Subject: Four-jaw air gripper for our catalogue

Hello,

We sell automation parts from a catalogue to small machine shops, training centres and labs. Customers who load lathes ask for a pneumatic centring gripper with four parallel jaws for round and square blanks. It must grip from outside or inside. We expect to sell 1,200 a year, without fingers, fittings, switches or valve.

Each jaw needs 8 mm of stroke. At 5 bar it must push outward with 268 N, 30 mm above the finger seat. Gripping from outside, the unit must carry 5.1 kg at a friction of 0.2 and a safety factor of 4. Supply is filtered air at 1.5 to 7 bar. Duty is 60 cycles a minute, indoors and dry, for ten million cycles with only seals replaced. Sometimes an oblong part touches just two jaws; the gripper must stand that at 7 bar. Centring should repeat within 0.02 mm either way.

Without fingers, keep it under 75 mm high, inside a 125 mm circle with the jaws open, and under 1.2 kg.

It must fit what customers own:
- Mounting plates with a 65 mm centring disc, 2 mm high; four screws on a 66 x 38 mm rectangle, M6 from behind or M5 from the front; and two 5 mm pins on the long centre line, 38 mm from the axis. The jaws move along the rectangle's centre lines.
- Fingers that straddle a seat just under 12 mm wide, with a 6 mm cross tenon centred 31.5 mm from the axis when closed, and M5 screws 8.5 mm either side of it.
- M5 air fittings, and round 4 mm magnetic cylinder switches.

Many buyers have no service department, so seals should be replaceable with ordinary hand tools. We plan to sell at about €450, which means a works cost near €180.

Regards,
Product management

**Design reasoning**

**Thrust, slope and height**

The centring demand points to one moving member that drives all four jaws. I consider a central piston with four bell cranks. With 12 mm arms, 8 mm of jaw travel means a swing of 19.5 degrees either way, and the arm's end wanders 0.7 mm off its line. Each crank then needs a slotted end and a pivot, which is eight more pieces and more clearances between the piston and each jaw. A solid wedge on the piston rod has one sliding contact per jaw. I take the wedge.

Its angle is a bargain between force and height. At 40 degrees from the axis a jaw moves tan 40° = 0.84 mm per millimetre of piston. With a greased friction of 0.1 the slope keeps about 82 per cent of the ideal force, and the tipping friction of an overhung finger takes more. I count on 58 per cent overall, still to be tested. Four jaws at 268 N then need 4 × 268 × 0.84 / 0.58 = 1,550 N. At 5 bar a 50 mm bore gives only 982 N; 63 mm gives 1,559 N. A 30 degree slope would push harder but needs 14.5 mm of piston travel. The extra 4.5 mm counts twice, in the cylinder and in the wedge's pocket, and takes the height from 68 to about 77 mm, over the limit. A 50 degree slope loses about 30 per cent of the force. So it is 40 degrees, with a 10 mm stroke.

On the rod side the force is 6 per cent lower, 251 N a jaw. That carries 4 × 251 × 0.2 / (4 × 9.81) = 5.1 kg.

The worst load is the oblong part at 7 bar, when two jaws share the whole thrust: 2 × 268 × 7/5 = 750 N each, 30 mm above the seat.

**A wedge that pulls as well as pushes**

An outside grip needs full force inward, so return springs are no use. Each of the wedge's four arms ends in a sloping T-rib, 11 mm wide on a 4.6 mm stem, and each jaw has a matching groove. The rib's back pushes the jaw out; its flanges pull it in. When closed, rib and groove overlap by 5.7 mm in height, or 7.4 mm along the slope, and bear 2.1 mm wide on each side: about 31 mm². Half the closing thrust at 7 bar is 1,020 N, or 1,590 N square to the slope, so the pressure is about 51 MPa. The lips also bend, and I expect local peaks just under 300 MPa. That calls for hardened steel, so both parts are stainless 420. A 4.2 mm drilled round at each side of the groove leaves no corner at the lips' roots.

The joint has 0.15 mm of play, because both halves are milled before hardening and not ground. Grinding a sloping T-groove in 4,800 jaws a year would not fit a €180 gripper. The play costs 0.15 / cos 40° = 0.2 mm at each reversal. A grip always loads the same side, so it should not spoil repeatability. The guides decide that, and there I do pay for grinding: an 11.98 mm neck runs in a slot of about 12.04 mm.

The jaws slide directly in hard-anodised T-slots in the body. With 750 N acting up to 49 mm above the rib's contact, the foot takes 37 N m. On 25 mm of slot that is a couple of roughly 2.2 kN.

**Fitting a cylinder under crossing slots**

The screw pattern puts the mounting holes 38.1 mm from the axis. An 86 mm body leaves 1.9 mm outside the M6 threads and 4 mm between the 5.2 mm through holes and the bore. A body that enclosed the open jaws would be 110 mm across and up to 0.66 kg heavier, which breaks the mass limit. The 125 mm circle lets the jaws run out past the body instead. Aluminium follows from the mass limit, and the strong 7075-T6 from the load on the slots' lips.

The cylinder is bored straight into the body, without a liner. To save height, a boss on the dividing wall dips into a recess in the piston. The boss holds the rod packing between two short lands, 2.9 and 2.7 mm long, and its shoulder stops the piston through a TPU ring. The piston, 62.9 mm across, is the rod's rear guide. In closing, the wedge seats on its pocket floor. Fully open, it stays 0.3 mm under the front cover plate.

A turned back cover closes the cylinder. At 7 bar it pushes on its retaining ring with 0.7 × π/4 × 65² = 2,320 N. One standard ring replaces a set of screws, which suits both the cost and a customer with circlip pliers.

An M8 screw holds the piston on the rod. At 12 N m it gives about 7.5 kN of preload against a closing pull of 2.04 kN. The same screw clamps an aluminium holder flat against the piston. The brittle ring magnet sits beside that load path, pressed only by a nitrile washer.

The two M5 ports narrow to 2 mm passages. The rear one opens into a 65.6 mm relief with a 20 degree ramp, so that the piston seal passes its edge unhurt at assembly. A cycle at 5 bar uses (31.2 + 29.2 cm³) × 6, about 0.36 litres of free air, besides what the dead spaces and hoses take. The ports are in the body, so the jaws' motion doesn't bend the hoses, and the gripper holds no cables.

**What 1,200 a year pays for**

The body starts as an extrusion with both undercut switch grooves in it, which saves milling them 64 mm long. It is then turned, milled and hard anodised. Jaws and wedge are investment cast: a block for one jaw weighs 142 g and the jaw about 76 g, while 60 mm bar for the wedge weighs 0.77 kg against about 0.11 kg. Piston, holder and back cover are simple turnings, the cover with two tapped holes, the front plate is laser cut, the TPU ring is moulded and the magnet's washer is die cut. Seals, magnet, ring and screws are bought.

**Putting it together**

The packing goes in first, then the greased jaws from outside, left 19.5 mm out to clear the wedge. The wedge's tips are lowered beside the jaws' necks, the jaws are pushed in against them, and pressing the wedge home draws the jaws in. The cover plate goes on, and the body is turned over. Piston with its rings, magnet, holder with washer, screw, back cover and retaining ring follow from behind. Service runs backwards with circlip pliers, a hex key and a screwdriver, and two M3 screws draw out the back cover; the piston seal needs only the rear opened.

**Check against the brief**

- Stroke: 10 × 0.84 − 0.2 = 8.2 mm at nominal sizes, so to be tested. A piston stroke of 9.8 mm would give only 8.03 mm, and a TPU ring 0.1 mm too thick, which costs 0.08 mm, would then miss the target. So the ring's recess is deep enough for 10 mm, with the wedge 0.3 mm under the plate. Whether that gap outlasts a thin ring, squeezed at 7 bar, must still be checked.
- 268 N a jaw and 5.1 kg: reached by calculation with no margin; both rest on the 58 per cent, so to be tested.
- Height: met, 68 mm of the 75 allowed. Open circle: met, 110 mm of 125.
- Mass: not shown yet. I estimate about 1.12 kg against the limit of 1.2 kg; the first unit will be weighed.
- Mounting, fingers, fittings and switches: met by the drawn sizes. The 65 mm recess is 2.5 mm deep for the 2 mm disc, the screws lie on 66 x 38 mm and the pins 38 mm out. The 11.98 mm seat has its cross slot at 31.5 mm, with M5 threads 8.5 mm either side. The ports are M5, the switch grooves 4.3 mm wide. How well the switches read the magnet is to be tested.
- 60 cycles a minute: to be tested. At an estimated 100 mm/s a stroke takes 0.1 s of each half second.
- Working at 1.5 bar: to be tested; thrust is 468 N before seal friction.
- Repeatability of 0.02 mm: to be tested.
- Ten million cycles: not met by an inside grip at 7 bar, otherwise to be tested, and this is the weak spot. An inside grip levers up the T-slot's lips at the rim, where a 5 mm front chamfer would leave them 2 mm thick. With four jaws and 30 mm fingers I estimate for such lips 130 MPa at 5 bar, but about 180 MPa at 7 bar, at or over the limit of bare 6061-T6; anodising lowers that limit. So the front chamfer is 1 mm, which leaves 6 mm there for under 10 g more. The front screws' pockets, which at 14 mm deep would leave two jaws' slots side walls of only 2 mm, are 5 mm deep and take M5 screws 70 mm long. Their floors still come within about 3 mm of those slots' upper corners, so the lips hang on less metal there than their 6 mm suggest. The body is also of the stronger 7075-T6. What stress is left in lips and walls, and whether the hard-anodised alloy bears it ten million times, must still be worked out; until then I count the need as missed.
- Oblong part at 7 bar: not met from inside, to be tested from outside. From outside I expect it to hold, but the stress in the slots' inner lips, 5 mm thick under the cover plate and close to its screw threads, must be worked out too. From inside, the local peak in 2 mm lips may pass 300 MPa, beyond the yield of 6061-T6. Even an occasional load mustn't do that. That the thicker lips and the stronger alloy keep this peak under yield must still be shown, by the same sum and a test; the catalogue calls the load occasional in any case. Long fingers need lower pressure too.
- Hand-tool service: to be tested. Every fastener opens with ordinary tools. The back cover must be drawn out against its O-ring, and its boss, only 2.5 mm high, is a poor hold for that. So the boss has two blind M3 pulling threads. The piston has only a spigot 2.8 mm high to pull on, against its own seal; unless a trial shows that this is enough, it needs such threads as well.
- Cost: not costed; whether it comes near €180 must be worked out before release. The body's 7075-T6 adds to it; the extrusion, the castings, the unground T-joint, the linerless bore and the single retaining ring serve it.

Two more points stay open. The slots have no wipers, so chips from a lathe can get in and wear them: either the jaws get wipers, or you tell me that customers can keep chips away. And a rigid wedge does not share force evenly on an oblong part, so the stress sum must put the whole thrust on two jaws.

Nothing holds the grip if air fails, and a blank of 5.1 kg could fall on someone. So the catalogue and the manual demand that the customer fits a piloted non-return valve on each port, vented by hand before service; their holding time has to be tested.

The stress in the slots' lips and walls holds up the release. If that sum asks for more metal there, the model below doesn't have it yet.

design.py (build123d, millimetres) builds the pieces and their assembly, and ends with product, the parts list, where each made piece names the folder of its shop programs. Its other words: bodies: what moves as one, the first standing still; joins: how the copies of a body hold; joints: a tree, each at 0 in the pose drawn; flexible: thin and springy; stops: copies that meet at the end of a range; couples: gears, screws, belts and cables; order: each copy with the way it comes from, and how far; show: about six seconds of the product at work; yearly: how many are made in a year; spec: the ratings, loads, sizes and flows of such a product; aside: pushed off its place meanwhile; drives: what moves each axis; tools: tool points with their payload.

FILE: design.py

from math import cos, pi, radians, sin, tan

from build123d import *


# Motion
JAW_ANGLES = (0, 90, 180, 270)
JAW_STROKE = 8
JAW_CLOSED_R = 17.5  # inner end of a closed jaw
SLOPE = radians(40)  # of the wedge, from the axis
PISTON_STROKE = 10  # the jaws' stroke, the play of the T-joints, and 0.2 in hand for a thick bumper
RATED_BAR, MOST_BAR = 5, 7
OPENING_FORCE, GRIP_HEIGHT = 268, 30  # newtons a jaw at the rated pressure, so far above the pads

# Edges and threads
LEAD_IN = 0.5
EDGE_BREAK = 0.3
DRILL_POINT = 140
PITCH = {3: 0.5, 5: 0.8, 6: 1.0, 8: 1.25}
TAP_DRILL = {3: 2.5, 5: 4.2, 8: 6.8}

# Body, outside
BODY_D, BODY_H = 86, 64
FRONT_CHAMFER = 1  # leaves the jaw slots' lips 6 thick at the rim
LINE_Z, LINE_W, LINE_DEPTH = 44, 0.5, 0.2  # where the two turned lengths meet
SWITCH_ANGLES = (135, 225)  # grooves for round 4 mm cylinder switches
SWITCH_R, SWITCH_D = 38.5, 4.3
SWITCH_THROAT, SWITCH_FLARE_R, SWITCH_FLARE, SWITCH_ROUND = 3.2, 40.5, 45, 0.5

# Body, mounting faces
MOUNT_X, MOUNT_Y = 38, 66
MOUNT_HOLE_D = 5.2
MOUNT_THREAD, MOUNT_THREAD_DEPTH = 6, 12
MOUNT_POCKET_W, MOUNT_POCKET_DEPTH = 9.5, 5  # ends above the jaw slots' side walls
MOUNT_PLACES = [(sx * MOUNT_X / 2, sy * MOUNT_Y / 2) for sx, sy in ((1, 1), (-1, 1), (-1, -1), (1, -1))]
RECESS_D, RECESS_DEPTH = 65, 2.5  # centring recess, +0.05/0
DOWEL_D, DOWEL_DEPTH, DOWEL_R = 5.02, 5, 38  # for ISO 2338 pins of 5 mm
DOWEL_DRILL_D, DOWEL_DRILL_DEPTH = 4.8, 5.8  # under the reamed length
DOWEL_SLOT_L, DOWEL_SLOT_START = 7, 34.5

# Body, air ports for M5 fittings: angle and height
PORTS = {"opening": (20, 12), "closing": (-20, 36)}
PORT_THREAD, PORT_THREAD_DEPTH, PORT_DRILL_DEPTH = 5, 5.5, 7.5  # depths
PORT_FACE_D, PORT_FACE_R = 10, 42
PORT_PASSAGE_D = 2

# Body, cylinder
BORE_D, BORE_END_Z = 63, 37.5
COVER_STOP_Z, COVER_STOP_D, COVER_STOP_LAND = 9.3, 64.2, 0.3  # a low rib, on whose 30 degree flank the back cover stops
PORT_RELIEF_D, PORT_RELIEF_END_Z = 65.6, 13.2  # the opening port breaks out here, 0.5 clear of the passing piston seal
BORE_RAMP = radians(20)  # leads the piston seal from the relief into the bore
SEAL_RAMP = 0.9  # length of the 30 degree lead-ins that an O-ring passes
RING_GROOVE_D, RING_GROOVE_W = 68, 2.65  # DIN 472, bore 65
# The push of a single jaw, square to the slope, crosses the axis between the piston and the rod's two lands, so these share it.
BOSS_D, BOSS_Z = 30, 31.8  # its shoulder stops the bumper
BOSS_NOSE_D, BOSS_NOSE_Z = 21, 30.8  # carries the rod's rear land on through the bumper
ROD_BORE_D, ROD_LEAD_IN = 16, 0.8
PACKING_D, PACKING_H = 22, 3
PACKING_GROOVE_Z, PACKING_GROOVE_W = 34, 3.5

# Body, wedge pocket and jaw guides
POCKET_D, POCKET_Z = 36, 41
TIP_SLOT_R = 35  # room for the wedge's tips, as wide as the neck
GUIDE_Z, GUIDE_H, GUIDE_W = 46, 11, 24.6
GUIDE_NECK_W = 12.06  # before anodising, which takes 0.025 off each slot
GUIDE_RELIEF = 0.5  # along the middle of the floor
LIP_CHAMFER = 0.7  # clears the radius at the root of the jaw's neck
LIP_RADIUS = 1  # at the root of the lips, which the jaws lever up at the rim when they grip from inside

# Cover plate and its screws
PLATE_SEAT_D = 55
PLATE_D = PLATE_SEAT_D - 0.5
PLATE_T = 2
PLATE_Z = BODY_H - PLATE_T
NOTCH_W, NOTCH_R, NOTCH_CORNER = 12.6, 17, 0.3
SCREW_CIRCLE_R, SCREW_START = 22, 45
SCREW_D, SCREW_L = 3, 8  # length
SCREW_HOLE_D, SCREW_SINK_D, SCREW_HEAD_D = 3.6, 6.3, 5.6  # DIN 965 head in an ISO 15065 countersink
SCREW_CROSS_L, SCREW_CROSS_W, SCREW_CROSS_DEPTH, SCREW_CROSS_EYE = 2.9, 0.7, 1.8, 1.8
SCREW_THREAD_DEPTH, SCREW_DRILL_DEPTH = 7.5, 9.5
SCREW_PLACES = [(SCREW_CIRCLE_R * cos(radians(a + SCREW_START)), SCREW_CIRCLE_R * sin(radians(a + SCREW_START))) for a in JAW_ANGLES]

# Jaw, from the inner end of its underside
JAW_L, JAW_H = 28, 22
PAD_W = 11.98
NECK_RADIUS = 0.6  # against cracks in the quench
FOOT_W, FOOT_H = 24, GUIDE_H - 0.08
FOOT_CHAMFER = 0.8  # the foot's upper edges clear the radius at the root of the lips
KEY_START, KEY_W, KEY_DEPTH = 11, 6.02, 3  # cross slot for the finger's 6 mm tenon
FINGER_HOLES = (5.5, 22.5)
FINGER_THREAD, FINGER_THREAD_DEPTH, FINGER_DRILL_DEPTH = 5, 9, 12  # depths
HOOK_L, HOOK_MITRE = 7, 3.5  # the foot runs on under the cover plate as the hook, whose mitres clear the next jaws
CORE_X, CORE_CORNER, CORE_FILLET = 14.5, 1.5, 0.8
CORE_STEPS = ((6, 15, 7), (6, 7, 12))  # length, width and depth of the cored underside

# Sloping T-joint between wedge and jaw; depths count square to the slope, from the groove's floor.
# It is sized for an oblong part, on which two jaws take the whole thrust.
RAMP_R = 27  # where the floor of a closed jaw's groove meets the guide
RIB_W, GROOVE_DEPTH = 11, 4
RIB_PLAY = 0.15  # both halves are milled to size and not ground; closed, the flanges bear on the lips
GROOVE_END_D, GROOVE_END_Y = 4.2, 6  # a drilled hole rounds each side of the groove, so that the lips have no corner at their root
MOUTH_W, HOOK_DEPTH, MOUTH_CHAMFER = 5, 8, 0.8
STEM_W, STEM_DEPTH, STEM_RADIUS = 4.6, 9, 1

# Wedge rod, from the underside of its head
WEDGE_H = 10.7  # at full stroke the head stays 0.3 under the cover plate
WEDGE_R = 29.5  # the ribs' blunted tips are 1.3 narrower than the grooves' mouths, and so find them
HUB_D, HUB_TOP_D, ARM_FILLET = 34, 20, 1
ROD_D, ROD_L = ROD_BORE_D - 0.05, 24.5
ROD_RELIEF_D, ROD_RELIEF_W, ROD_ROOT_RADIUS = 15.7, 0.55, 0.4  # grinding relief, which ends within the lead-in of the rod's bore
ROD_THREAD, ROD_THREAD_DEPTH, ROD_DRILL_DEPTH = 8, 18, 22

# Piston, from its rear face
PISTON_D, PISTON_H = BORE_D - 0.1, 11.5  # its two lands are the rod's rear guide
PISTON_WEB = 2
PISTON_Z = POCKET_Z - ROD_L - PISTON_WEB
SEAL_GROOVE_D, SEAL_GROOVE_W, SEAL_GROOVE_Z = 53, 4.2, 5.1
SEAL_W, SEAL_WAIST, SEAL_SQUEEZE = 3.4, 2, 0.4  # the seals are drawn free, so far into what they press on
BUMPER_SEAT_D, BUMPER_T, BUMPER_BORE = 32, 1.5, 22
BUMPER_D, BUMPER_GROOVE_D, BUMPER_GROOVE_W = 33, 33.2, 1.6  # its rim springs into an undercut
BUMPER_SEAT_Z = BOSS_Z - PISTON_STROKE - BUMPER_T - PISTON_Z
CORD, CORD_GROOVE_W, CORD_SPACE = 1.5, 2, 1.15  # both O-rings, and the radial room that they are squeezed to
COVER_ORING_BORE, ROD_ORING_BORE = 62, 15.5
ROD_ORING_Z = (PISTON_WEB + BUMPER_SEAT_Z) / 2

# Magnet, washer, holder and piston screw
MAGNET_D, MAGNET_BORE, MAGNET_H = 56, 46, 4
MAGNET_STEP = 2.8
MAGNET_Z = PISTON_Z + MAGNET_STEP - MAGNET_H
SPIGOT_D = MAGNET_BORE - 0.2
WASHER_D, WASHER_BORE = 50, 45.3  # stretched on the holder's spigot, and narrow, so that it has room to bulge
WASHER_T, WASHER_SQUEEZE = 1.5, 0.35  # 60 Shore A; it clamps the magnet even if the sheet runs thin, and takes about a tenth of the screw's preload
HOLDER_H = 4
HOLDER_Z = PISTON_Z - HOLDER_H
HOLDER_FLANGE = MAGNET_Z - WASHER_T + WASHER_SQUEEZE - HOLDER_Z
BOLT_HOLE_D = 8.4
BOLT_L, BOLT_HEAD_D, BOLT_HEAD_H, BOLT_KEY, BOLT_KEY_DEPTH = 20, 13, 5, 5, 3.8  # DIN 7984

# Back cover, from its outer face, and retaining ring
RING_T, RING_BACK, RING_OFFSET = 2.5, 5.8, 1.4  # DIN 472, bore 65
RING_EYE_ANGLE, RING_EYE_R, RING_LUG_D, RING_EYE_D = 25, 30.2, 7, 3
COVER_D, COVER_H = RECESS_D - 0.08, 7
COVER_BOSS_D = 36
COVER_POCKET_D, COVER_POCKET_DEPTH = 18, 5
PULL_R = 13.5  # two blind threads in the boss, by which the cover is drawn out
PULL_THREAD, PULL_THREAD_DEPTH, PULL_DRILL_DEPTH = 3, 4, 5  # depths
COVER_ORING_Z = (RING_T + COVER_H) / 2
COVER_GROOVE_D = RECESS_D - 2 * CORD_SPACE

STANDING = (Align.CENTER, Align.CENTER, Align.MIN)
HANGING = (Align.CENTER, Align.CENTER, Align.MAX)


def turned(points, mode=Mode.ADD):
    """Revolves an outline of (radius, height) about Z into the part being built."""
    with BuildSketch(Plane.XZ, mode=Mode.PRIVATE) as outline:
        Polygon(*points, align=None)
    return revolve(outline.sketch, Axis.Z, mode=mode)


def tapped_hole(thread, thread_depth, drill_d, drill_depth):
    """A countersunk blind thread, down from its mouth at the origin."""
    r, core = thread / 2, drill_d / 2
    with BuildPart(mode=Mode.PRIVATE) as hole:
        turned([(0, 0), (r + EDGE_BREAK, 0), (r, -EDGE_BREAK), (r, -thread_depth), (core, -thread_depth), (core, -drill_depth),
                (0, -drill_depth - core / tan(radians(DRILL_POINT / 2)))])
    return hole.part


def mirrored(side):
    """A closed outline from its half on the +y side."""
    return [*[(x, -y) for x, y in side], *side[::-1]]


def switch_groove():
    """Section of one switch groove, opening toward +X: a round seat, a throat and a flared mouth."""
    reach = BODY_D / 2 + 2
    mouth = SWITCH_THROAT / 2 + (reach - SWITCH_FLARE_R) * tan(radians(SWITCH_FLARE))
    side = [(SWITCH_R, SWITCH_THROAT / 2), (SWITCH_FLARE_R, SWITCH_THROAT / 2), (reach, mouth)]
    with BuildSketch(mode=Mode.PRIVATE) as groove:
        Polygon(*mirrored(side), align=None)
        with Locations((SWITCH_R, 0)):
            Circle(SWITCH_D / 2)
        fillet(groove.vertices().filter_by_position(Axis.X, SWITCH_R, BODY_D / 2), SWITCH_ROUND)
    return groove.sketch


def across_slope(x, z):
    """Plane square to the wedge's slope, through (x, 0, z) on the groove's floor; its y points inward."""
    return Plane(origin=(x, 0, z), x_dir=(0, 1, 0), z_dir=(-sin(SLOPE), 0, cos(SLOPE)))


def port_plane(angle, z):
    """Spot face of an air port."""
    out = Vector(cos(radians(angle)), sin(radians(angle)), 0)
    return Plane(origin=out * PORT_FACE_R + Vector(0, 0, z), x_dir=(0, 0, 1), z_dir=out)


def bore_entry():
    """Outline of (radius, height) from the centring recess, over the cover's stop and the port's relief, into the bore."""
    recess, stop, relief, bore = RECESS_D / 2, COVER_STOP_D / 2, PORT_RELIEF_D / 2, BORE_D / 2
    crest = COVER_STOP_Z + (recess - stop) * SEAL_RAMP / LEAD_IN
    return [(recess, COVER_STOP_Z), (stop, crest), (stop, crest + COVER_STOP_LAND), (relief, crest + COVER_STOP_LAND + relief - stop),
            (relief, PORT_RELIEF_END_Z), (bore, PORT_RELIEF_END_Z + (relief - bore) / tan(BORE_RAMP))]


def make_body():
    r, recess, bore, rod, seat, pocket = BODY_D / 2, RECESS_D / 2, BORE_D / 2, ROD_BORE_D / 2, PLATE_SEAT_D / 2, POCKET_D / 2
    with BuildPart() as body:
        # Barrel, with the cylinder behind the dividing wall and the wedge pocket in front of it
        turned([(recess + LEAD_IN, 0), (r - LEAD_IN, 0), (r, LEAD_IN), (r, BODY_H - FRONT_CHAMFER), (r - FRONT_CHAMFER, BODY_H),
                (seat + EDGE_BREAK, BODY_H), (seat, BODY_H - EDGE_BREAK), (seat, PLATE_Z), (pocket + LEAD_IN, PLATE_Z), (pocket, PLATE_Z - LEAD_IN),
                (pocket, POCKET_Z), (rod + ROD_LEAD_IN, POCKET_Z), (rod, POCKET_Z - ROD_LEAD_IN), (rod, BOSS_NOSE_Z + EDGE_BREAK), (rod + EDGE_BREAK, BOSS_NOSE_Z),
                (BOSS_NOSE_D / 2, BOSS_NOSE_Z), (BOSS_NOSE_D / 2, BOSS_Z), (BOSS_D / 2, BOSS_Z), (BOSS_D / 2, BORE_END_Z), (bore, BORE_END_Z),
                *bore_entry()[::-1], (recess, LEAD_IN)])
        with BuildSketch(Plane.XY.offset(LINE_Z)):
            Circle(r + 1)
            Circle(r - LINE_DEPTH, mode=Mode.SUBTRACT)
        extrude(amount=LINE_W / 2, both=True, mode=Mode.SUBTRACT)

        # Groove for the retaining ring, with a ramp on which the cover's O-ring leaves it; groove for the rod packing
        with Locations((0, 0, RECESS_DEPTH)):
            Cylinder(RING_GROOVE_D / 2, RING_GROOVE_W, align=STANDING, mode=Mode.SUBTRACT)
        with Locations((0, 0, RECESS_DEPTH + RING_GROOVE_W)):
            Cone(recess + LEAD_IN, recess, SEAL_RAMP, align=STANDING, mode=Mode.SUBTRACT)
        with Locations((0, 0, PACKING_GROOVE_Z)):
            Cylinder(PACKING_D / 2, PACKING_GROOVE_W, align=STANDING, mode=Mode.SUBTRACT)

        # Switch grooves
        with BuildSketch():
            for angle in SWITCH_ANGLES:
                add(switch_groove(), rotation=angle)
        extrude(amount=BODY_H, mode=Mode.SUBTRACT)

        # Two crossing T-slots, and the slots in which the wedge's tips sink
        neck, wing, lip = GUIDE_NECK_W / 2, GUIDE_W / 2, GUIDE_Z + GUIDE_H
        t_slot = [(neck, GUIDE_Z - GUIDE_RELIEF), (neck, GUIDE_Z), (wing, GUIDE_Z), (wing, lip), (neck + LIP_CHAMFER, lip), (neck, lip + LIP_CHAMFER), (neck, BODY_H)]
        for angle in JAW_ANGLES[:2]:
            with BuildSketch(Plane.YZ.rotated((0, 0, angle))) as section:
                Polygon(*t_slot, *[(-y, z) for y, z in t_slot[::-1]], align=None)
                fillet([section.vertices().group_by(Axis.X)[side].sort_by(Axis.Y)[-1] for side in (0, -1)], LIP_RADIUS)
            extrude(amount=r + 1, both=True, mode=Mode.SUBTRACT)
            with BuildSketch(Plane.XY.offset(POCKET_Z)):
                SlotOverall(2 * TIP_SLOT_R, GUIDE_NECK_W, rotation=angle)
            extrude(amount=GUIDE_Z - POCKET_Z, mode=Mode.SUBTRACT)

        # Mounting holes: open pockets in front, threads behind
        with BuildSketch(Plane.XY.offset(BODY_H)):
            for x, y in MOUNT_PLACES:
                SlotCenterPoint(Vector(x, y).normalized() * r, (x, y), MOUNT_POCKET_W)
        extrude(amount=-MOUNT_POCKET_DEPTH, mode=Mode.SUBTRACT)
        with Locations(*[(x, y, BODY_H - MOUNT_POCKET_DEPTH) for x, y in MOUNT_PLACES]):
            CounterSinkHole(MOUNT_HOLE_D / 2, MOUNT_HOLE_D / 2 + EDGE_BREAK, BODY_H, 90)
        with Locations(*[Location((x, y, 0), (180, 0, 0)) for x, y in MOUNT_PLACES]):
            CounterSinkHole(MOUNT_THREAD / 2, MOUNT_THREAD / 2 + EDGE_BREAK, MOUNT_THREAD_DEPTH, 90)

        # Dowel hole and slot
        with Locations(Location((0, -DOWEL_R, 0), (180, 0, 0))):
            CounterSinkHole(DOWEL_D / 2, DOWEL_D / 2 + EDGE_BREAK, DOWEL_DEPTH, 90)
            Cylinder(DOWEL_DRILL_D / 2, DOWEL_DRILL_DEPTH, align=HANGING, mode=Mode.SUBTRACT)
        with BuildSketch():
            with Locations((0, DOWEL_SLOT_START + DOWEL_SLOT_L / 2)):
                SlotOverall(DOWEL_SLOT_L, DOWEL_D, rotation=90)
        extrude(amount=DOWEL_DEPTH, mode=Mode.SUBTRACT)
        chamfer(body.edges(Select.LAST).group_by(Axis.Z)[0], EDGE_BREAK)

        # Threads for the cover plate
        with Locations(*[(x, y, PLATE_Z) for x, y in SCREW_PLACES]):
            add(tapped_hole(SCREW_D, SCREW_THREAD_DEPTH, TAP_DRILL[SCREW_D], SCREW_DRILL_DEPTH), mode=Mode.SUBTRACT)

        # Air ports
        with Locations(*[port_plane(*port) for port in PORTS.values()]):
            Cylinder(PORT_FACE_D / 2, r - PORT_FACE_R + 1, align=STANDING, mode=Mode.SUBTRACT)
            add(tapped_hole(PORT_THREAD, PORT_THREAD_DEPTH, TAP_DRILL[PORT_THREAD], PORT_DRILL_DEPTH), mode=Mode.SUBTRACT)
            Cylinder(PORT_PASSAGE_D / 2, PORT_FACE_R - bore + 1, align=HANGING, mode=Mode.SUBTRACT)
    return body.part


def foot_outline(stock=0):
    """Plan of the jaw's hook and foot, with stock on the foot's sides and outer end."""
    return mirrored([(-HOOK_L, FOOT_W / 2 - HOOK_MITRE), (HOOK_MITRE + stock - HOOK_L, FOOT_W / 2 + stock), (JAW_L + stock, FOOT_W / 2 + stock)])


def jaw_core():
    """Stepped hollow in the jaw's underside."""
    with BuildPart(mode=Mode.PRIVATE) as core:
        for length, width, depth in CORE_STEPS:
            with BuildSketch():
                with Locations((CORE_X, 0)):
                    RectangleRounded(length, width, CORE_CORNER)
            extrude(amount=depth)
            fillet(core.edges().group_by(Axis.Z)[-1], CORE_FILLET)
    return core.part


def make_jaw():
    mouth = MOUTH_W / 2
    with BuildPart() as jaw:
        # Foot and hook, with lead-ins at the end that enters the T-slot
        with BuildSketch() as foot:
            Polygon(*foot_outline(), align=None)
            chamfer(foot.vertices().group_by(Axis.X)[-1], EDGE_BREAK)
        extrude(amount=FOOT_H)
        chamfer([*jaw.edges().filter_by(Axis.X).group_by(Axis.Z)[0], jaw.edges().group_by(Axis.X)[0].sort_by(Axis.Z)[-1]], LEAD_IN)
        chamfer(jaw.edges().filter_by(Axis.X).group_by(Axis.Z)[-1], FOOT_CHAMFER)

        # Neck
        with BuildSketch() as neck:
            Rectangle(JAW_L, PAD_W, align=(Align.MIN, Align.CENTER))
            chamfer(neck.vertices(), EDGE_BREAK)
        extrude(amount=JAW_H)
        fillet([edge for edge in jaw.edges().filter_by(Axis.X).group_by(Axis.Z)[-2] if abs(edge.center().Y) < PAD_W / 2 + NECK_RADIUS], NECK_RADIUS)

        # Cross slot between the two pads
        with Locations((KEY_START, 0, JAW_H)):
            Box(KEY_W, FOOT_W, KEY_DEPTH, align=(Align.MIN, Align.CENTER, Align.MAX), mode=Mode.SUBTRACT)
        chamfer(jaw.edges().group_by(Axis.Z)[-1], EDGE_BREAK)

        # Sloping face of the hook, and its T-groove: round at both sides, with lips that clear the radii of the rib's stem
        with BuildSketch(across_slope(RAMP_R - JAW_CLOSED_R, 0)):
            with Locations((0, HOOK_DEPTH)):
                Rectangle(2 * FOOT_W, HOOK_DEPTH, align=(Align.CENTER, Align.MIN))
            Rectangle(MOUTH_W, HOOK_DEPTH, align=(Align.CENTER, Align.MIN))
            Rectangle(2 * GROOVE_END_Y, GROOVE_DEPTH, align=(Align.CENTER, Align.MIN))
            with Locations((0, GROOVE_DEPTH)):
                Trapezoid(MOUTH_W + 2 * MOUTH_CHAMFER, MOUTH_CHAMFER, 45, align=(Align.CENTER, Align.MIN))
            with Locations((-GROOVE_END_Y, GROOVE_DEPTH / 2), (GROOVE_END_Y, GROOVE_DEPTH / 2)):
                Circle(GROOVE_END_D / 2)
        extrude(amount=JAW_H, both=True, mode=Mode.SUBTRACT)

        # Lead-in for the rib's stem, at the top of the mouth
        with BuildSketch(Plane.YZ.offset(-HOOK_L)):
            Polygon((0, FOOT_H - LEAD_IN - mouth), (mouth + LEAD_IN, FOOT_H), (-mouth - LEAD_IN, FOOT_H), align=None)
        extrude(amount=HOOK_L / 2, mode=Mode.SUBTRACT)

        add(jaw_core(), mode=Mode.SUBTRACT)
        with Locations(*[(x, 0, JAW_H) for x in FINGER_HOLES]):
            add(tapped_hole(FINGER_THREAD, FINGER_THREAD_DEPTH, TAP_DRILL[FINGER_THREAD], FINGER_DRILL_DEPTH), mode=Mode.SUBTRACT)
    return jaw.part


def rib_radius(z, depth):
    """Radius on the wedge, at height z, of the plane that lies so deep under the groove's floor."""
    return RAMP_R - (z - GUIDE_Z + POCKET_Z) * tan(SLOPE) - depth / cos(SLOPE)


def rib_outline(stock=0):
    """Side view of an arm's edge, up its tip and along the back of its rib."""
    tip, back = WEDGE_R + stock, RIB_PLAY - stock
    return [(tip, -stock), (tip, (rib_radius(0, back) - tip) / tan(SLOPE)), (rib_radius(WEDGE_H, back), WEDGE_H)]


def wedge_arm():
    """One arm of the wedge, toward +X: a plate whose sloping edge is a T-rib."""
    with BuildPart(mode=Mode.PRIVATE) as arm:
        with BuildSketch(Plane.XZ) as side:
            Polygon((0, 0), *rib_outline(), (0, WEDGE_H), align=None)
            chamfer(side.vertices().group_by(Axis.X)[-1].sort_by(Axis.Y)[0], LEAD_IN)
        extrude(amount=RIB_W / 2, both=True)
        with BuildSketch(across_slope(RAMP_R, GUIDE_Z - POCKET_Z)):
            with Locations(*[(way * (STEM_W + RIB_W) / 2, GROOVE_DEPTH) for way in (1, -1)]):
                RectangleRounded(RIB_W, STEM_DEPTH - GROOVE_DEPTH, STEM_RADIUS, align=(Align.CENTER, Align.MIN))
        extrude(amount=2 * WEDGE_H, both=True, mode=Mode.SUBTRACT)
    return arm.part


def make_wedge_rod():
    rod, relief = ROD_D / 2, ROD_RELIEF_D / 2
    with BuildPart() as wedge:
        # Rod and conical hub
        turned([(0, -ROD_L), (rod - LEAD_IN, -ROD_L), (rod, SEAL_RAMP - ROD_L), (rod, -ROD_LEAD_IN), (relief, -ROD_RELIEF_W), (relief, 0),
                (HUB_D / 2, 0), (HUB_TOP_D / 2, WEDGE_H), (0, WEDGE_H)])
        fillet(wedge.edges().filter_by(GeomType.CIRCLE).group_by(Axis.Z)[-2].sort_by(SortBy.RADIUS)[0], ROD_ROOT_RADIUS)
        with PolarLocations(0, len(JAW_ANGLES)):
            add(wedge_arm())
        fillet(wedge.edges().filter_by(GeomType.HYPERBOLA), ARM_FILLET)
        with Locations(Location((0, 0, -ROD_L), (180, 0, 0))):
            add(tapped_hole(ROD_THREAD, ROD_THREAD_DEPTH, TAP_DRILL[ROD_THREAD], ROD_DRILL_DEPTH), mode=Mode.SUBTRACT)
    return wedge.part


def make_piston():
    r, spigot, seat, rod, e = PISTON_D / 2, SPIGOT_D / 2, BUMPER_SEAT_D / 2, ROD_BORE_D / 2, EDGE_BREAK
    with BuildPart() as piston:
        # Magnet step behind; rod seat and bumper recess in front
        turned([(BOLT_HOLE_D / 2, 0), (spigot - e, 0), (spigot, e), (spigot, MAGNET_STEP), (r - e, MAGNET_STEP), (r, MAGNET_STEP + e),
                (r, PISTON_H - LEAD_IN), (r - LEAD_IN, PISTON_H), (seat + LEAD_IN, PISTON_H), (seat, PISTON_H - LEAD_IN), (seat, BUMPER_SEAT_Z),
                (rod + e, BUMPER_SEAT_Z), (rod, BUMPER_SEAT_Z - e), (rod, PISTON_WEB), (BOLT_HOLE_D / 2, PISTON_WEB)])
        with BuildSketch(Plane.XY.offset(SEAL_GROOVE_Z)):
            Circle(r + 1)
            Circle(SEAL_GROOVE_D / 2, mode=Mode.SUBTRACT)
        extrude(amount=SEAL_GROOVE_W, mode=Mode.SUBTRACT)
        with Locations((0, 0, ROD_ORING_Z)):
            Cylinder(rod + CORD_SPACE, CORD_GROOVE_W, mode=Mode.SUBTRACT)
        with Locations((0, 0, BUMPER_SEAT_Z)):
            Cylinder(BUMPER_GROOVE_D / 2, BUMPER_GROOVE_W, align=STANDING, mode=Mode.SUBTRACT)
    return piston.part


def make_magnet_holder():
    r, spigot, hole, e = MAGNET_D / 2, SPIGOT_D / 2, BOLT_HOLE_D / 2, EDGE_BREAK
    with BuildPart() as holder:
        turned([(hole + LEAD_IN, 0), (r - e, 0), (r, e), (r, HOLDER_FLANGE), (spigot, HOLDER_FLANGE), (spigot, HOLDER_H - e), (spigot - e, HOLDER_H),
                (hole, HOLDER_H), (hole, LEAD_IN)])
    return holder.part


def make_back_cover():
    r, boss, pocket, e = COVER_D / 2, COVER_BOSS_D / 2, COVER_POCKET_D / 2, EDGE_BREAK
    floor = COVER_H - COVER_POCKET_DEPTH
    with BuildPart() as cover:
        turned([(0, 0), (boss - LEAD_IN, 0), (boss, LEAD_IN), (boss, RING_T), (r - e, RING_T), (r, RING_T + e), (r, COVER_H - e), (r - e, COVER_H),
                (pocket + e, COVER_H), (pocket, COVER_H - e), (pocket, floor), (0, floor)])
        with BuildSketch(Plane.XY.offset(COVER_ORING_Z)):
            Circle(r + 1)
            Circle(COVER_GROOVE_D / 2, mode=Mode.SUBTRACT)
        extrude(amount=CORD_GROOVE_W / 2, both=True, mode=Mode.SUBTRACT)
        with Locations(*[Location((way * PULL_R, 0, 0), (180, 0, 0)) for way in (1, -1)]):
            add(tapped_hole(PULL_THREAD, PULL_THREAD_DEPTH, TAP_DRILL[PULL_THREAD], PULL_DRILL_DEPTH), mode=Mode.SUBTRACT)
    return cover.part


def make_cover_plate():
    with BuildPart() as plate:
        with BuildSketch():
            Circle(PLATE_D / 2)
            with PolarLocations(NOTCH_R, len(JAW_ANGLES)):
                RectangleRounded(JAW_L, NOTCH_W, NOTCH_CORNER, align=(Align.MIN, Align.CENTER), mode=Mode.SUBTRACT)
        extrude(amount=PLATE_T)
        with Locations(*[(x, y, PLATE_T) for x, y in SCREW_PLACES]):
            CounterSinkHole(SCREW_HOLE_D / 2, SCREW_SINK_D / 2, counter_sink_angle=90)
    return plate.part


def flat_ring(outside, bore, height, edge=0):
    with BuildPart() as ring:
        with BuildSketch():
            Circle(outside / 2)
            Circle(bore / 2, mode=Mode.SUBTRACT)
        extrude(amount=height)
        if edge:
            chamfer(ring.edges().filter_by(GeomType.CIRCLE), edge)
    return ring.part


def make_bumper():
    return flat_ring(BUMPER_D, BUMPER_BORE, BUMPER_T)


def make_magnet_washer():
    return flat_ring(WASHER_D, WASHER_BORE, WASHER_T)


def make_magnet():
    return flat_ring(MAGNET_D, MAGNET_BORE, MAGNET_H, EDGE_BREAK)


def make_piston_seal():
    """Two-way seal: two round beads and a waist between them."""
    inner, outer = SEAL_GROOVE_D / 2 - SEAL_SQUEEZE, BORE_D / 2 + SEAL_SQUEEZE
    with BuildPart() as seal:
        with BuildSketch(Plane.XZ):
            with Locations(((inner + outer) / 2, 0)):
                RectangleRounded(outer - inner, SEAL_W, SEAL_W / 3)
                with Locations((0, SEAL_W / 2), (0, -SEAL_W / 2)):
                    Circle((SEAL_W - SEAL_WAIST) / 2, mode=Mode.SUBTRACT)
        revolve(axis=Axis.Z)
    return seal.part


def make_rod_packing():
    """U-cup whose lips point to the chamber."""
    inner, outer, lip = ROD_BORE_D / 2, PACKING_D / 2, PACKING_H / 3
    with BuildPart() as packing:
        turned([(inner - SEAL_SQUEEZE, 0), (inner - SEAL_SQUEEZE + lip, 0), ((inner + outer) / 2, PACKING_H / 2), (outer + SEAL_SQUEEZE - lip, 0),
                (outer + SEAL_SQUEEZE, 0), (outer, PACKING_H), (inner, PACKING_H)])
    return packing.part


def o_ring(bore):
    with BuildPart() as ring:
        Torus((bore + CORD) / 2, CORD / 2)
    return ring.part


def make_cover_o_ring():
    return o_ring(COVER_ORING_BORE)


def make_rod_o_ring():
    return o_ring(ROD_ORING_BORE)


def make_retaining_ring():
    """Internal ring as fitted, with its gap toward the switch grooves."""
    r = RING_GROOVE_D / 2
    gap = r * tan(radians(RING_EYE_ANGLE))
    with BuildPart() as ring:
        with BuildSketch():
            Circle(r)
            with Locations((-RING_OFFSET, 0)):
                Circle(r - RING_BACK + RING_OFFSET, mode=Mode.SUBTRACT)
            Polygon((0, 0), (-2 * r, 2 * gap), (-2 * r, -2 * gap), align=None, mode=Mode.SUBTRACT)
            with PolarLocations(RING_EYE_R, 2, 180 - RING_EYE_ANGLE, 2 * RING_EYE_ANGLE, endpoint=True):
                Circle(RING_LUG_D / 2)
                Circle(RING_EYE_D / 2, mode=Mode.SUBTRACT)
        extrude(amount=RING_T)
    return ring.part


def make_piston_screw():
    r, head = ROD_THREAD / 2, BOLT_HEAD_D / 2
    with BuildPart() as screw:
        turned([(0, -BOLT_L), (r - LEAD_IN, -BOLT_L), (r, LEAD_IN - BOLT_L), (r, 0), (head, 0), (head, BOLT_HEAD_H - LEAD_IN), (head - LEAD_IN, BOLT_HEAD_H), (0, BOLT_HEAD_H)])
        with BuildSketch(Plane.XY.offset(BOLT_HEAD_H)):
            RegularPolygon(BOLT_KEY / 2, 6, major_radius=False)
        extrude(amount=-BOLT_KEY_DEPTH, mode=Mode.SUBTRACT)
    return screw.part


def make_cover_screw():
    """DIN 965 countersunk screw with a cross recess, down from the top of its head."""
    r, head, sink = SCREW_D / 2, SCREW_HEAD_D / 2, SCREW_SINK_D / 2
    with BuildPart() as screw:
        turned([(0, -SCREW_L), (r - EDGE_BREAK, -SCREW_L), (r, EDGE_BREAK - SCREW_L), (r, r - sink), (head, head - sink), (head, 0), (0, 0)])
        for wing in (Plane.XZ, Plane.YZ):
            with BuildSketch(wing):
                Polygon((-SCREW_CROSS_L / 2, 0), (-SCREW_CROSS_W / 2, -SCREW_CROSS_DEPTH), (SCREW_CROSS_W / 2, -SCREW_CROSS_DEPTH), (SCREW_CROSS_L / 2, 0), align=None)
            extrude(amount=SCREW_CROSS_W / 2, both=True, mode=Mode.SUBTRACT)
        Cone(SCREW_CROSS_W / 4, SCREW_CROSS_EYE / 2, SCREW_CROSS_DEPTH, align=HANGING, mode=Mode.SUBTRACT)
    return screw.part


if __name__ == "__main__":
    jaw, cover_screw = make_jaw(), make_cover_screw()
    assembly = Compound(children=[
        Location((0, 0, 0)) * make_body(),  # Body-1
        *[Rot(0, 0, angle) * Pos(JAW_CLOSED_R, 0, GUIDE_Z) * jaw for angle in JAW_ANGLES],  # Jaw
        Location((0, 0, POCKET_Z)) * make_wedge_rod(),  # Wedge rod-1
        Location((0, 0, PACKING_GROOVE_Z + PACKING_GROOVE_W - PACKING_H)) * make_rod_packing(),  # Rod packing-1
        Location((0, 0, PISTON_Z)) * make_piston(),  # Piston-1
        Location((0, 0, PISTON_Z + SEAL_GROOVE_Z + SEAL_GROOVE_W / 2)) * make_piston_seal(),  # Piston seal-1
        Location((0, 0, PISTON_Z + ROD_ORING_Z)) * make_rod_o_ring(),  # Rod O-ring-1
        Location((0, 0, PISTON_Z + BUMPER_SEAT_Z)) * make_bumper(),  # Bumper-1
        Location((0, 0, MAGNET_Z)) * make_magnet(),  # Magnet-1
        Location((0, 0, MAGNET_Z - WASHER_T)) * make_magnet_washer(),  # Magnet washer-1
        Location((0, 0, HOLDER_Z)) * make_magnet_holder(),  # Magnet holder-1
        Location((0, 0, HOLDER_Z), (180, 0, 0)) * make_piston_screw(),  # Piston screw-1
        Location((0, 0, RECESS_DEPTH)) * make_back_cover(),  # Back cover-1
        Location((0, 0, RECESS_DEPTH + COVER_ORING_Z)) * make_cover_o_ring(),  # Cover O-ring-1
        Location((0, 0, RECESS_DEPTH)) * make_retaining_ring(),  # Retaining ring-1
        Location((0, 0, PLATE_Z)) * make_cover_plate(),  # Cover plate-1
        *[Location((x, y, BODY_H)) * cover_screw for x, y in SCREW_PLACES],  # Cover screw
    ])

JAW_WAYS = {n: (round(cos(radians(angle))), round(sin(radians(angle))), 0) for n, angle in enumerate(JAW_ANGLES, 1)}
THRUST_PER_BAR = pi * BORE_D ** 2 / 40  # newtons
JAW_TRAVEL = PISTON_STROKE * tan(SLOPE)  # the stroke, 0.2 that the T-joint's play takes at each reversal, and 0.2 in hand
JAW_STAND_OFF = WEDGE_R + HOOK_L - JAW_CLOSED_R + LEAD_IN  # how far out the hooks clear the wedge's tips
UP, DOWN = (0, 0, 1), (0, 0, -1)


def radial(way, r, z):
    return [way[0] * r, way[1] * r, z]


def in_port(port, depth):
    return list(port_plane(*port).offset(-depth).origin)


product = {
    "name": "Four-jaw pneumatic centring gripper, 63 mm bore",
    "yearly": 1200,
    "pieces": {
        "Body": {"folder": "body", "material": "aluminium 7075-T6", "finish": "satin silver anodised aluminium"},
        "Jaw": {"folder": "jaw", "material": "stainless steel 420", "finish": "#6f6d76 stainless steel"},
        "Wedge rod": {"folder": "wedge_rod", "material": "stainless steel 420", "finish": "stainless steel"},
        "Piston": {"folder": "piston", "material": "aluminium 6061-T6", "finish": "anodised aluminium"},
        "Magnet holder": {"folder": "magnet_holder", "material": "aluminium 6061-T6", "finish": "aluminium"},
        "Back cover": {"folder": "back_cover", "material": "aluminium 6061-T6", "finish": "anodised aluminium"},
        "Cover plate": {"folder": "cover_plate", "material": "stainless steel 304", "finish": "#6f6d76 stainless steel"},
        "Bumper": {"folder": "bumper", "material": "TPU", "finish": "#d8c9a0 plastic"},
        "Magnet washer": {"folder": "magnet_washer", "material": "rubber NBR", "finish": "black rubber"},
        "Magnet": {"bought": "NdFeB ring magnet 56 x 46 x 4, magnetised axially", "material": "neodymium", "finish": "nickel", "grams": 24},
        "Piston seal": {"bought": "two-way pneumatic piston seal NBR 63 x 53 x 3.4", "material": "rubber NBR", "finish": "black rubber", "grams": 3.9},
        "Rod packing": {"bought": "U-cup rod seal NBR 16 x 22 x 3", "material": "rubber NBR", "finish": "black rubber", "grams": 0.6},
        "Cover O-ring": {"bought": f"ORING {COVER_ORING_BORE}x{CORD}", "material": "rubber NBR"},
        "Rod O-ring": {"bought": f"ORING {ROD_ORING_BORE}x{CORD}", "material": "rubber NBR"},
        "Retaining ring": {"bought": "DIN 472 internal circlip 65 x 2.5", "material": "spring steel", "finish": "blackened steel", "grams": 18, "flexible": True},
        "Piston screw": {"bought": "DIN 7984 low head hex socket cap screw M8 x 20, class 8.8", "material": "bolt steel 23MnB4", "finish": "blackened steel", "grams": 11,
                         "threads": [{"male": True, "d": ROD_THREAD, "pitch": PITCH[ROD_THREAD], "from": [0, 0, 0], "to": [0, 0, -BOLT_L]}]},
        "Cover screw": {"bought": "DIN 965 cross recessed countersunk screw M3 x 8, A2 stainless", "material": "stainless steel 304", "finish": "stainless steel", "grams": 0.5,
                        "threads": [{"male": True, "d": SCREW_D, "pitch": PITCH[SCREW_D], "from": [0, 0, (SCREW_D - SCREW_SINK_D) / 2], "to": [0, 0, -SCREW_L]}]},
    },
    "bodies": {
        "body": ["Body-1"],
        "piston": ["Wedge rod-1", "Piston-1", "Piston seal-1", "Rod O-ring-1", "Bumper-1", "Magnet-1", "Magnet washer-1", "Magnet holder-1", "Piston screw-1"],
        **{f"jaw {n}": [f"Jaw-{n}"] for n in JAW_WAYS},
    },
    "joins": [["Bumper-1", "Piston-1", "snap"], ["Magnet washer-1", "Magnet holder-1", "press"], ["Retaining ring-1", "Body-1", "snap"],
              ["Piston screw-1", "Wedge rod-1", "glue"], *[[f"Cover screw-{n}", "Body-1", "glue"] for n in JAW_WAYS]],
    "joints": [
        {"name": "piston", "type": "slide", "on": "body", "moves": "piston", "at": [0, 0, BORE_END_Z], "axis": UP, "range": [0, PISTON_STROKE]},
        *[{"name": f"jaw {n}", "type": "slide", "on": "body", "moves": f"jaw {n}", "at": radial(way, JAW_CLOSED_R + JAW_L / 2, GUIDE_Z + GUIDE_H / 2), "axis": way,
           "range": [0, JAW_TRAVEL]} for n, way in JAW_WAYS.items()],
    ],
    "stops": [{"joint": "piston", "at": 0, "between": ["Wedge rod-1", "Body-1"]}, {"joint": "piston", "at": PISTON_STROKE, "between": ["Bumper-1", "Body-1"]}],
    # No teeth: each jaw rides a greased, sloping T-rib of the wedge, whose back pushes it out and whose flanges pull it in
    "couples": [{"follows": f"jaw {n}", "drive": "piston", "ratio": tan(SLOPE), "between": [f"Jaw-{n}", "Wedge rod-1"]} for n in JAW_WAYS],
    # Supply: filtered air at 1.5 to 7 bar through the two ports. The gripper has no electrics; the magnet works switches that the user slides into the grooves.
    # The forces are those of opening; the rod takes 6 per cent off them in closing. The speed is an estimate for 60 cycles a minute
    "drives": [{"joint": "piston", "by": ["Body-1", "Piston-1"], "rated": round(RATED_BAR * THRUST_PER_BAR), "peak": round(MOST_BAR * THRUST_PER_BAR), "speed": 100, "brake": False}],
    # The tool point stays on the body's axis, but the payload hangs on the user's four fingers, at a friction of 0.2 and a safety factor of 4
    "tools": [{"on": "Body-1", "at": [0, 0, GUIDE_Z + JAW_H + GRIP_HEIGHT], "payload_kg": 5.1}],
    "order": [
        {"put": ["Body-1"]},
        {"put": ["Rod packing-1"], "from": DOWN, "travel": 45},
        *[{"put": [f"Jaw-{n}"], "from": way, "travel": 45} for n, way in JAW_WAYS.items()],
        # The jaws wait outside the wedge's path. One arm holds the wedge with its tips anywhere beside the necks; the other pushes in one jaw after
        # another until its neck stops on its tip. Pressed home, the tips slide down the necks into the grooves, and the flanges draw the jaws in.
        {"put": ["Wedge rod-1"], "from": UP, "travel": 55, "aside": {f"Jaw-{n}": radial(way, JAW_STAND_OFF, 0) for n, way in JAW_WAYS.items()}},
        # The plate shuts the wedge in, and backs it while the piston is pushed on.
        {"put": ["Cover plate-1"], "from": UP, "travel": 15},
        {"put": [f"Cover screw-{n}" for n in JAW_WAYS], "from": UP, "travel": 20},
        # From here on the rear face is up. The piston's three rings are captive; it is held by its spigot.
        {"group": "piston", "steps": [
            {"put": ["Piston-1"]},
            {"put": ["Piston seal-1"], "from": UP, "travel": 15},
            {"put": ["Rod O-ring-1"], "from": UP, "travel": 15},
            {"put": ["Bumper-1"], "from": UP, "travel": 15},
        ]},
        {"put": ["@piston"], "from": DOWN, "travel": 35},
        # The magnet is laid over that spigot, and the holder, held by its hole, into the magnet; both lie there by their weight until the screw is in.
        {"put": ["Magnet-1"], "from": DOWN, "travel": 25},
        {"group": "holder", "steps": [{"put": ["Magnet holder-1"]}, {"put": ["Magnet washer-1"], "from": UP, "travel": 10}]},
        {"put": ["@holder"], "from": DOWN, "travel": 25},
        {"put": ["Piston screw-1"], "from": DOWN, "travel": 40},
        {"group": "back cover", "steps": [{"put": ["Back cover-1"]}, {"put": ["Cover O-ring-1"], "from": UP, "travel": 10}]},
        {"put": ["@back cover"], "from": DOWN, "travel": 20},
        {"put": ["Retaining ring-1"], "from": DOWN, "travel": 15},
    ],
    "show": [
        {"move": {"piston": PISTON_STROKE}, "seconds": 1.2},
        {"move": {"piston": 0}, "seconds": 1.2},
        {"move": {"piston": PISTON_STROKE}, "seconds": 0.8},
        {"move": {"piston": 0}, "seconds": 0.8},
        {"move": {"piston": PISTON_STROKE}, "seconds": 1},
        {"move": {"piston": 0}, "seconds": 1},
    ],
    "spec": {
        "size": [2 * (JAW_CLOSED_R + JAW_L), 2 * (JAW_CLOSED_R + JAW_L), GUIDE_Z + JAW_H],
        "grams": 1120,
        "mates": [["Body-1", "M5"], ["Body-1", "M6"], ["Jaw-1", "M5"], ["Back cover-1", "M3"]],
        # On a round or square part each jaw has a quarter of the piston's thrust.
        "work": [{"drive": "piston", "by": "fluid", "out": f"jaw {n}", "travel": JAW_STROKE, "newtons": OPENING_FORCE, "rated": round(RATED_BAR * THRUST_PER_BAR / len(JAW_WAYS))}
                 for n in JAW_WAYS],
        # An oblong part meets two jaws only, and doubles their load.
        "loads": [{"in": "Body-1", "bar": MOST_BAR},
                  *[{"on": f"Jaw-{n}", "newtons": round(2 * OPENING_FORCE * MOST_BAR / RATED_BAR), "way": radial(way, -1, 0),
                     "at": radial(way, JAW_CLOSED_R + JAW_L / 2, GUIDE_Z + JAW_H + GRIP_HEIGHT)} for n, way in JAW_WAYS.items()]],
        # Each port both fills and vents its own side of the piston, through the machine's 5/2 valve; "out" lies in that chamber
        "flows": [{"of": "air", "bar": MOST_BAR, "in": in_port(port, 1), "out": in_port(port, PORT_FACE_R - BORE_D / 2 + 2), "bore": PORT_PASSAGE_D} for port in PORTS.values()],
    },
}
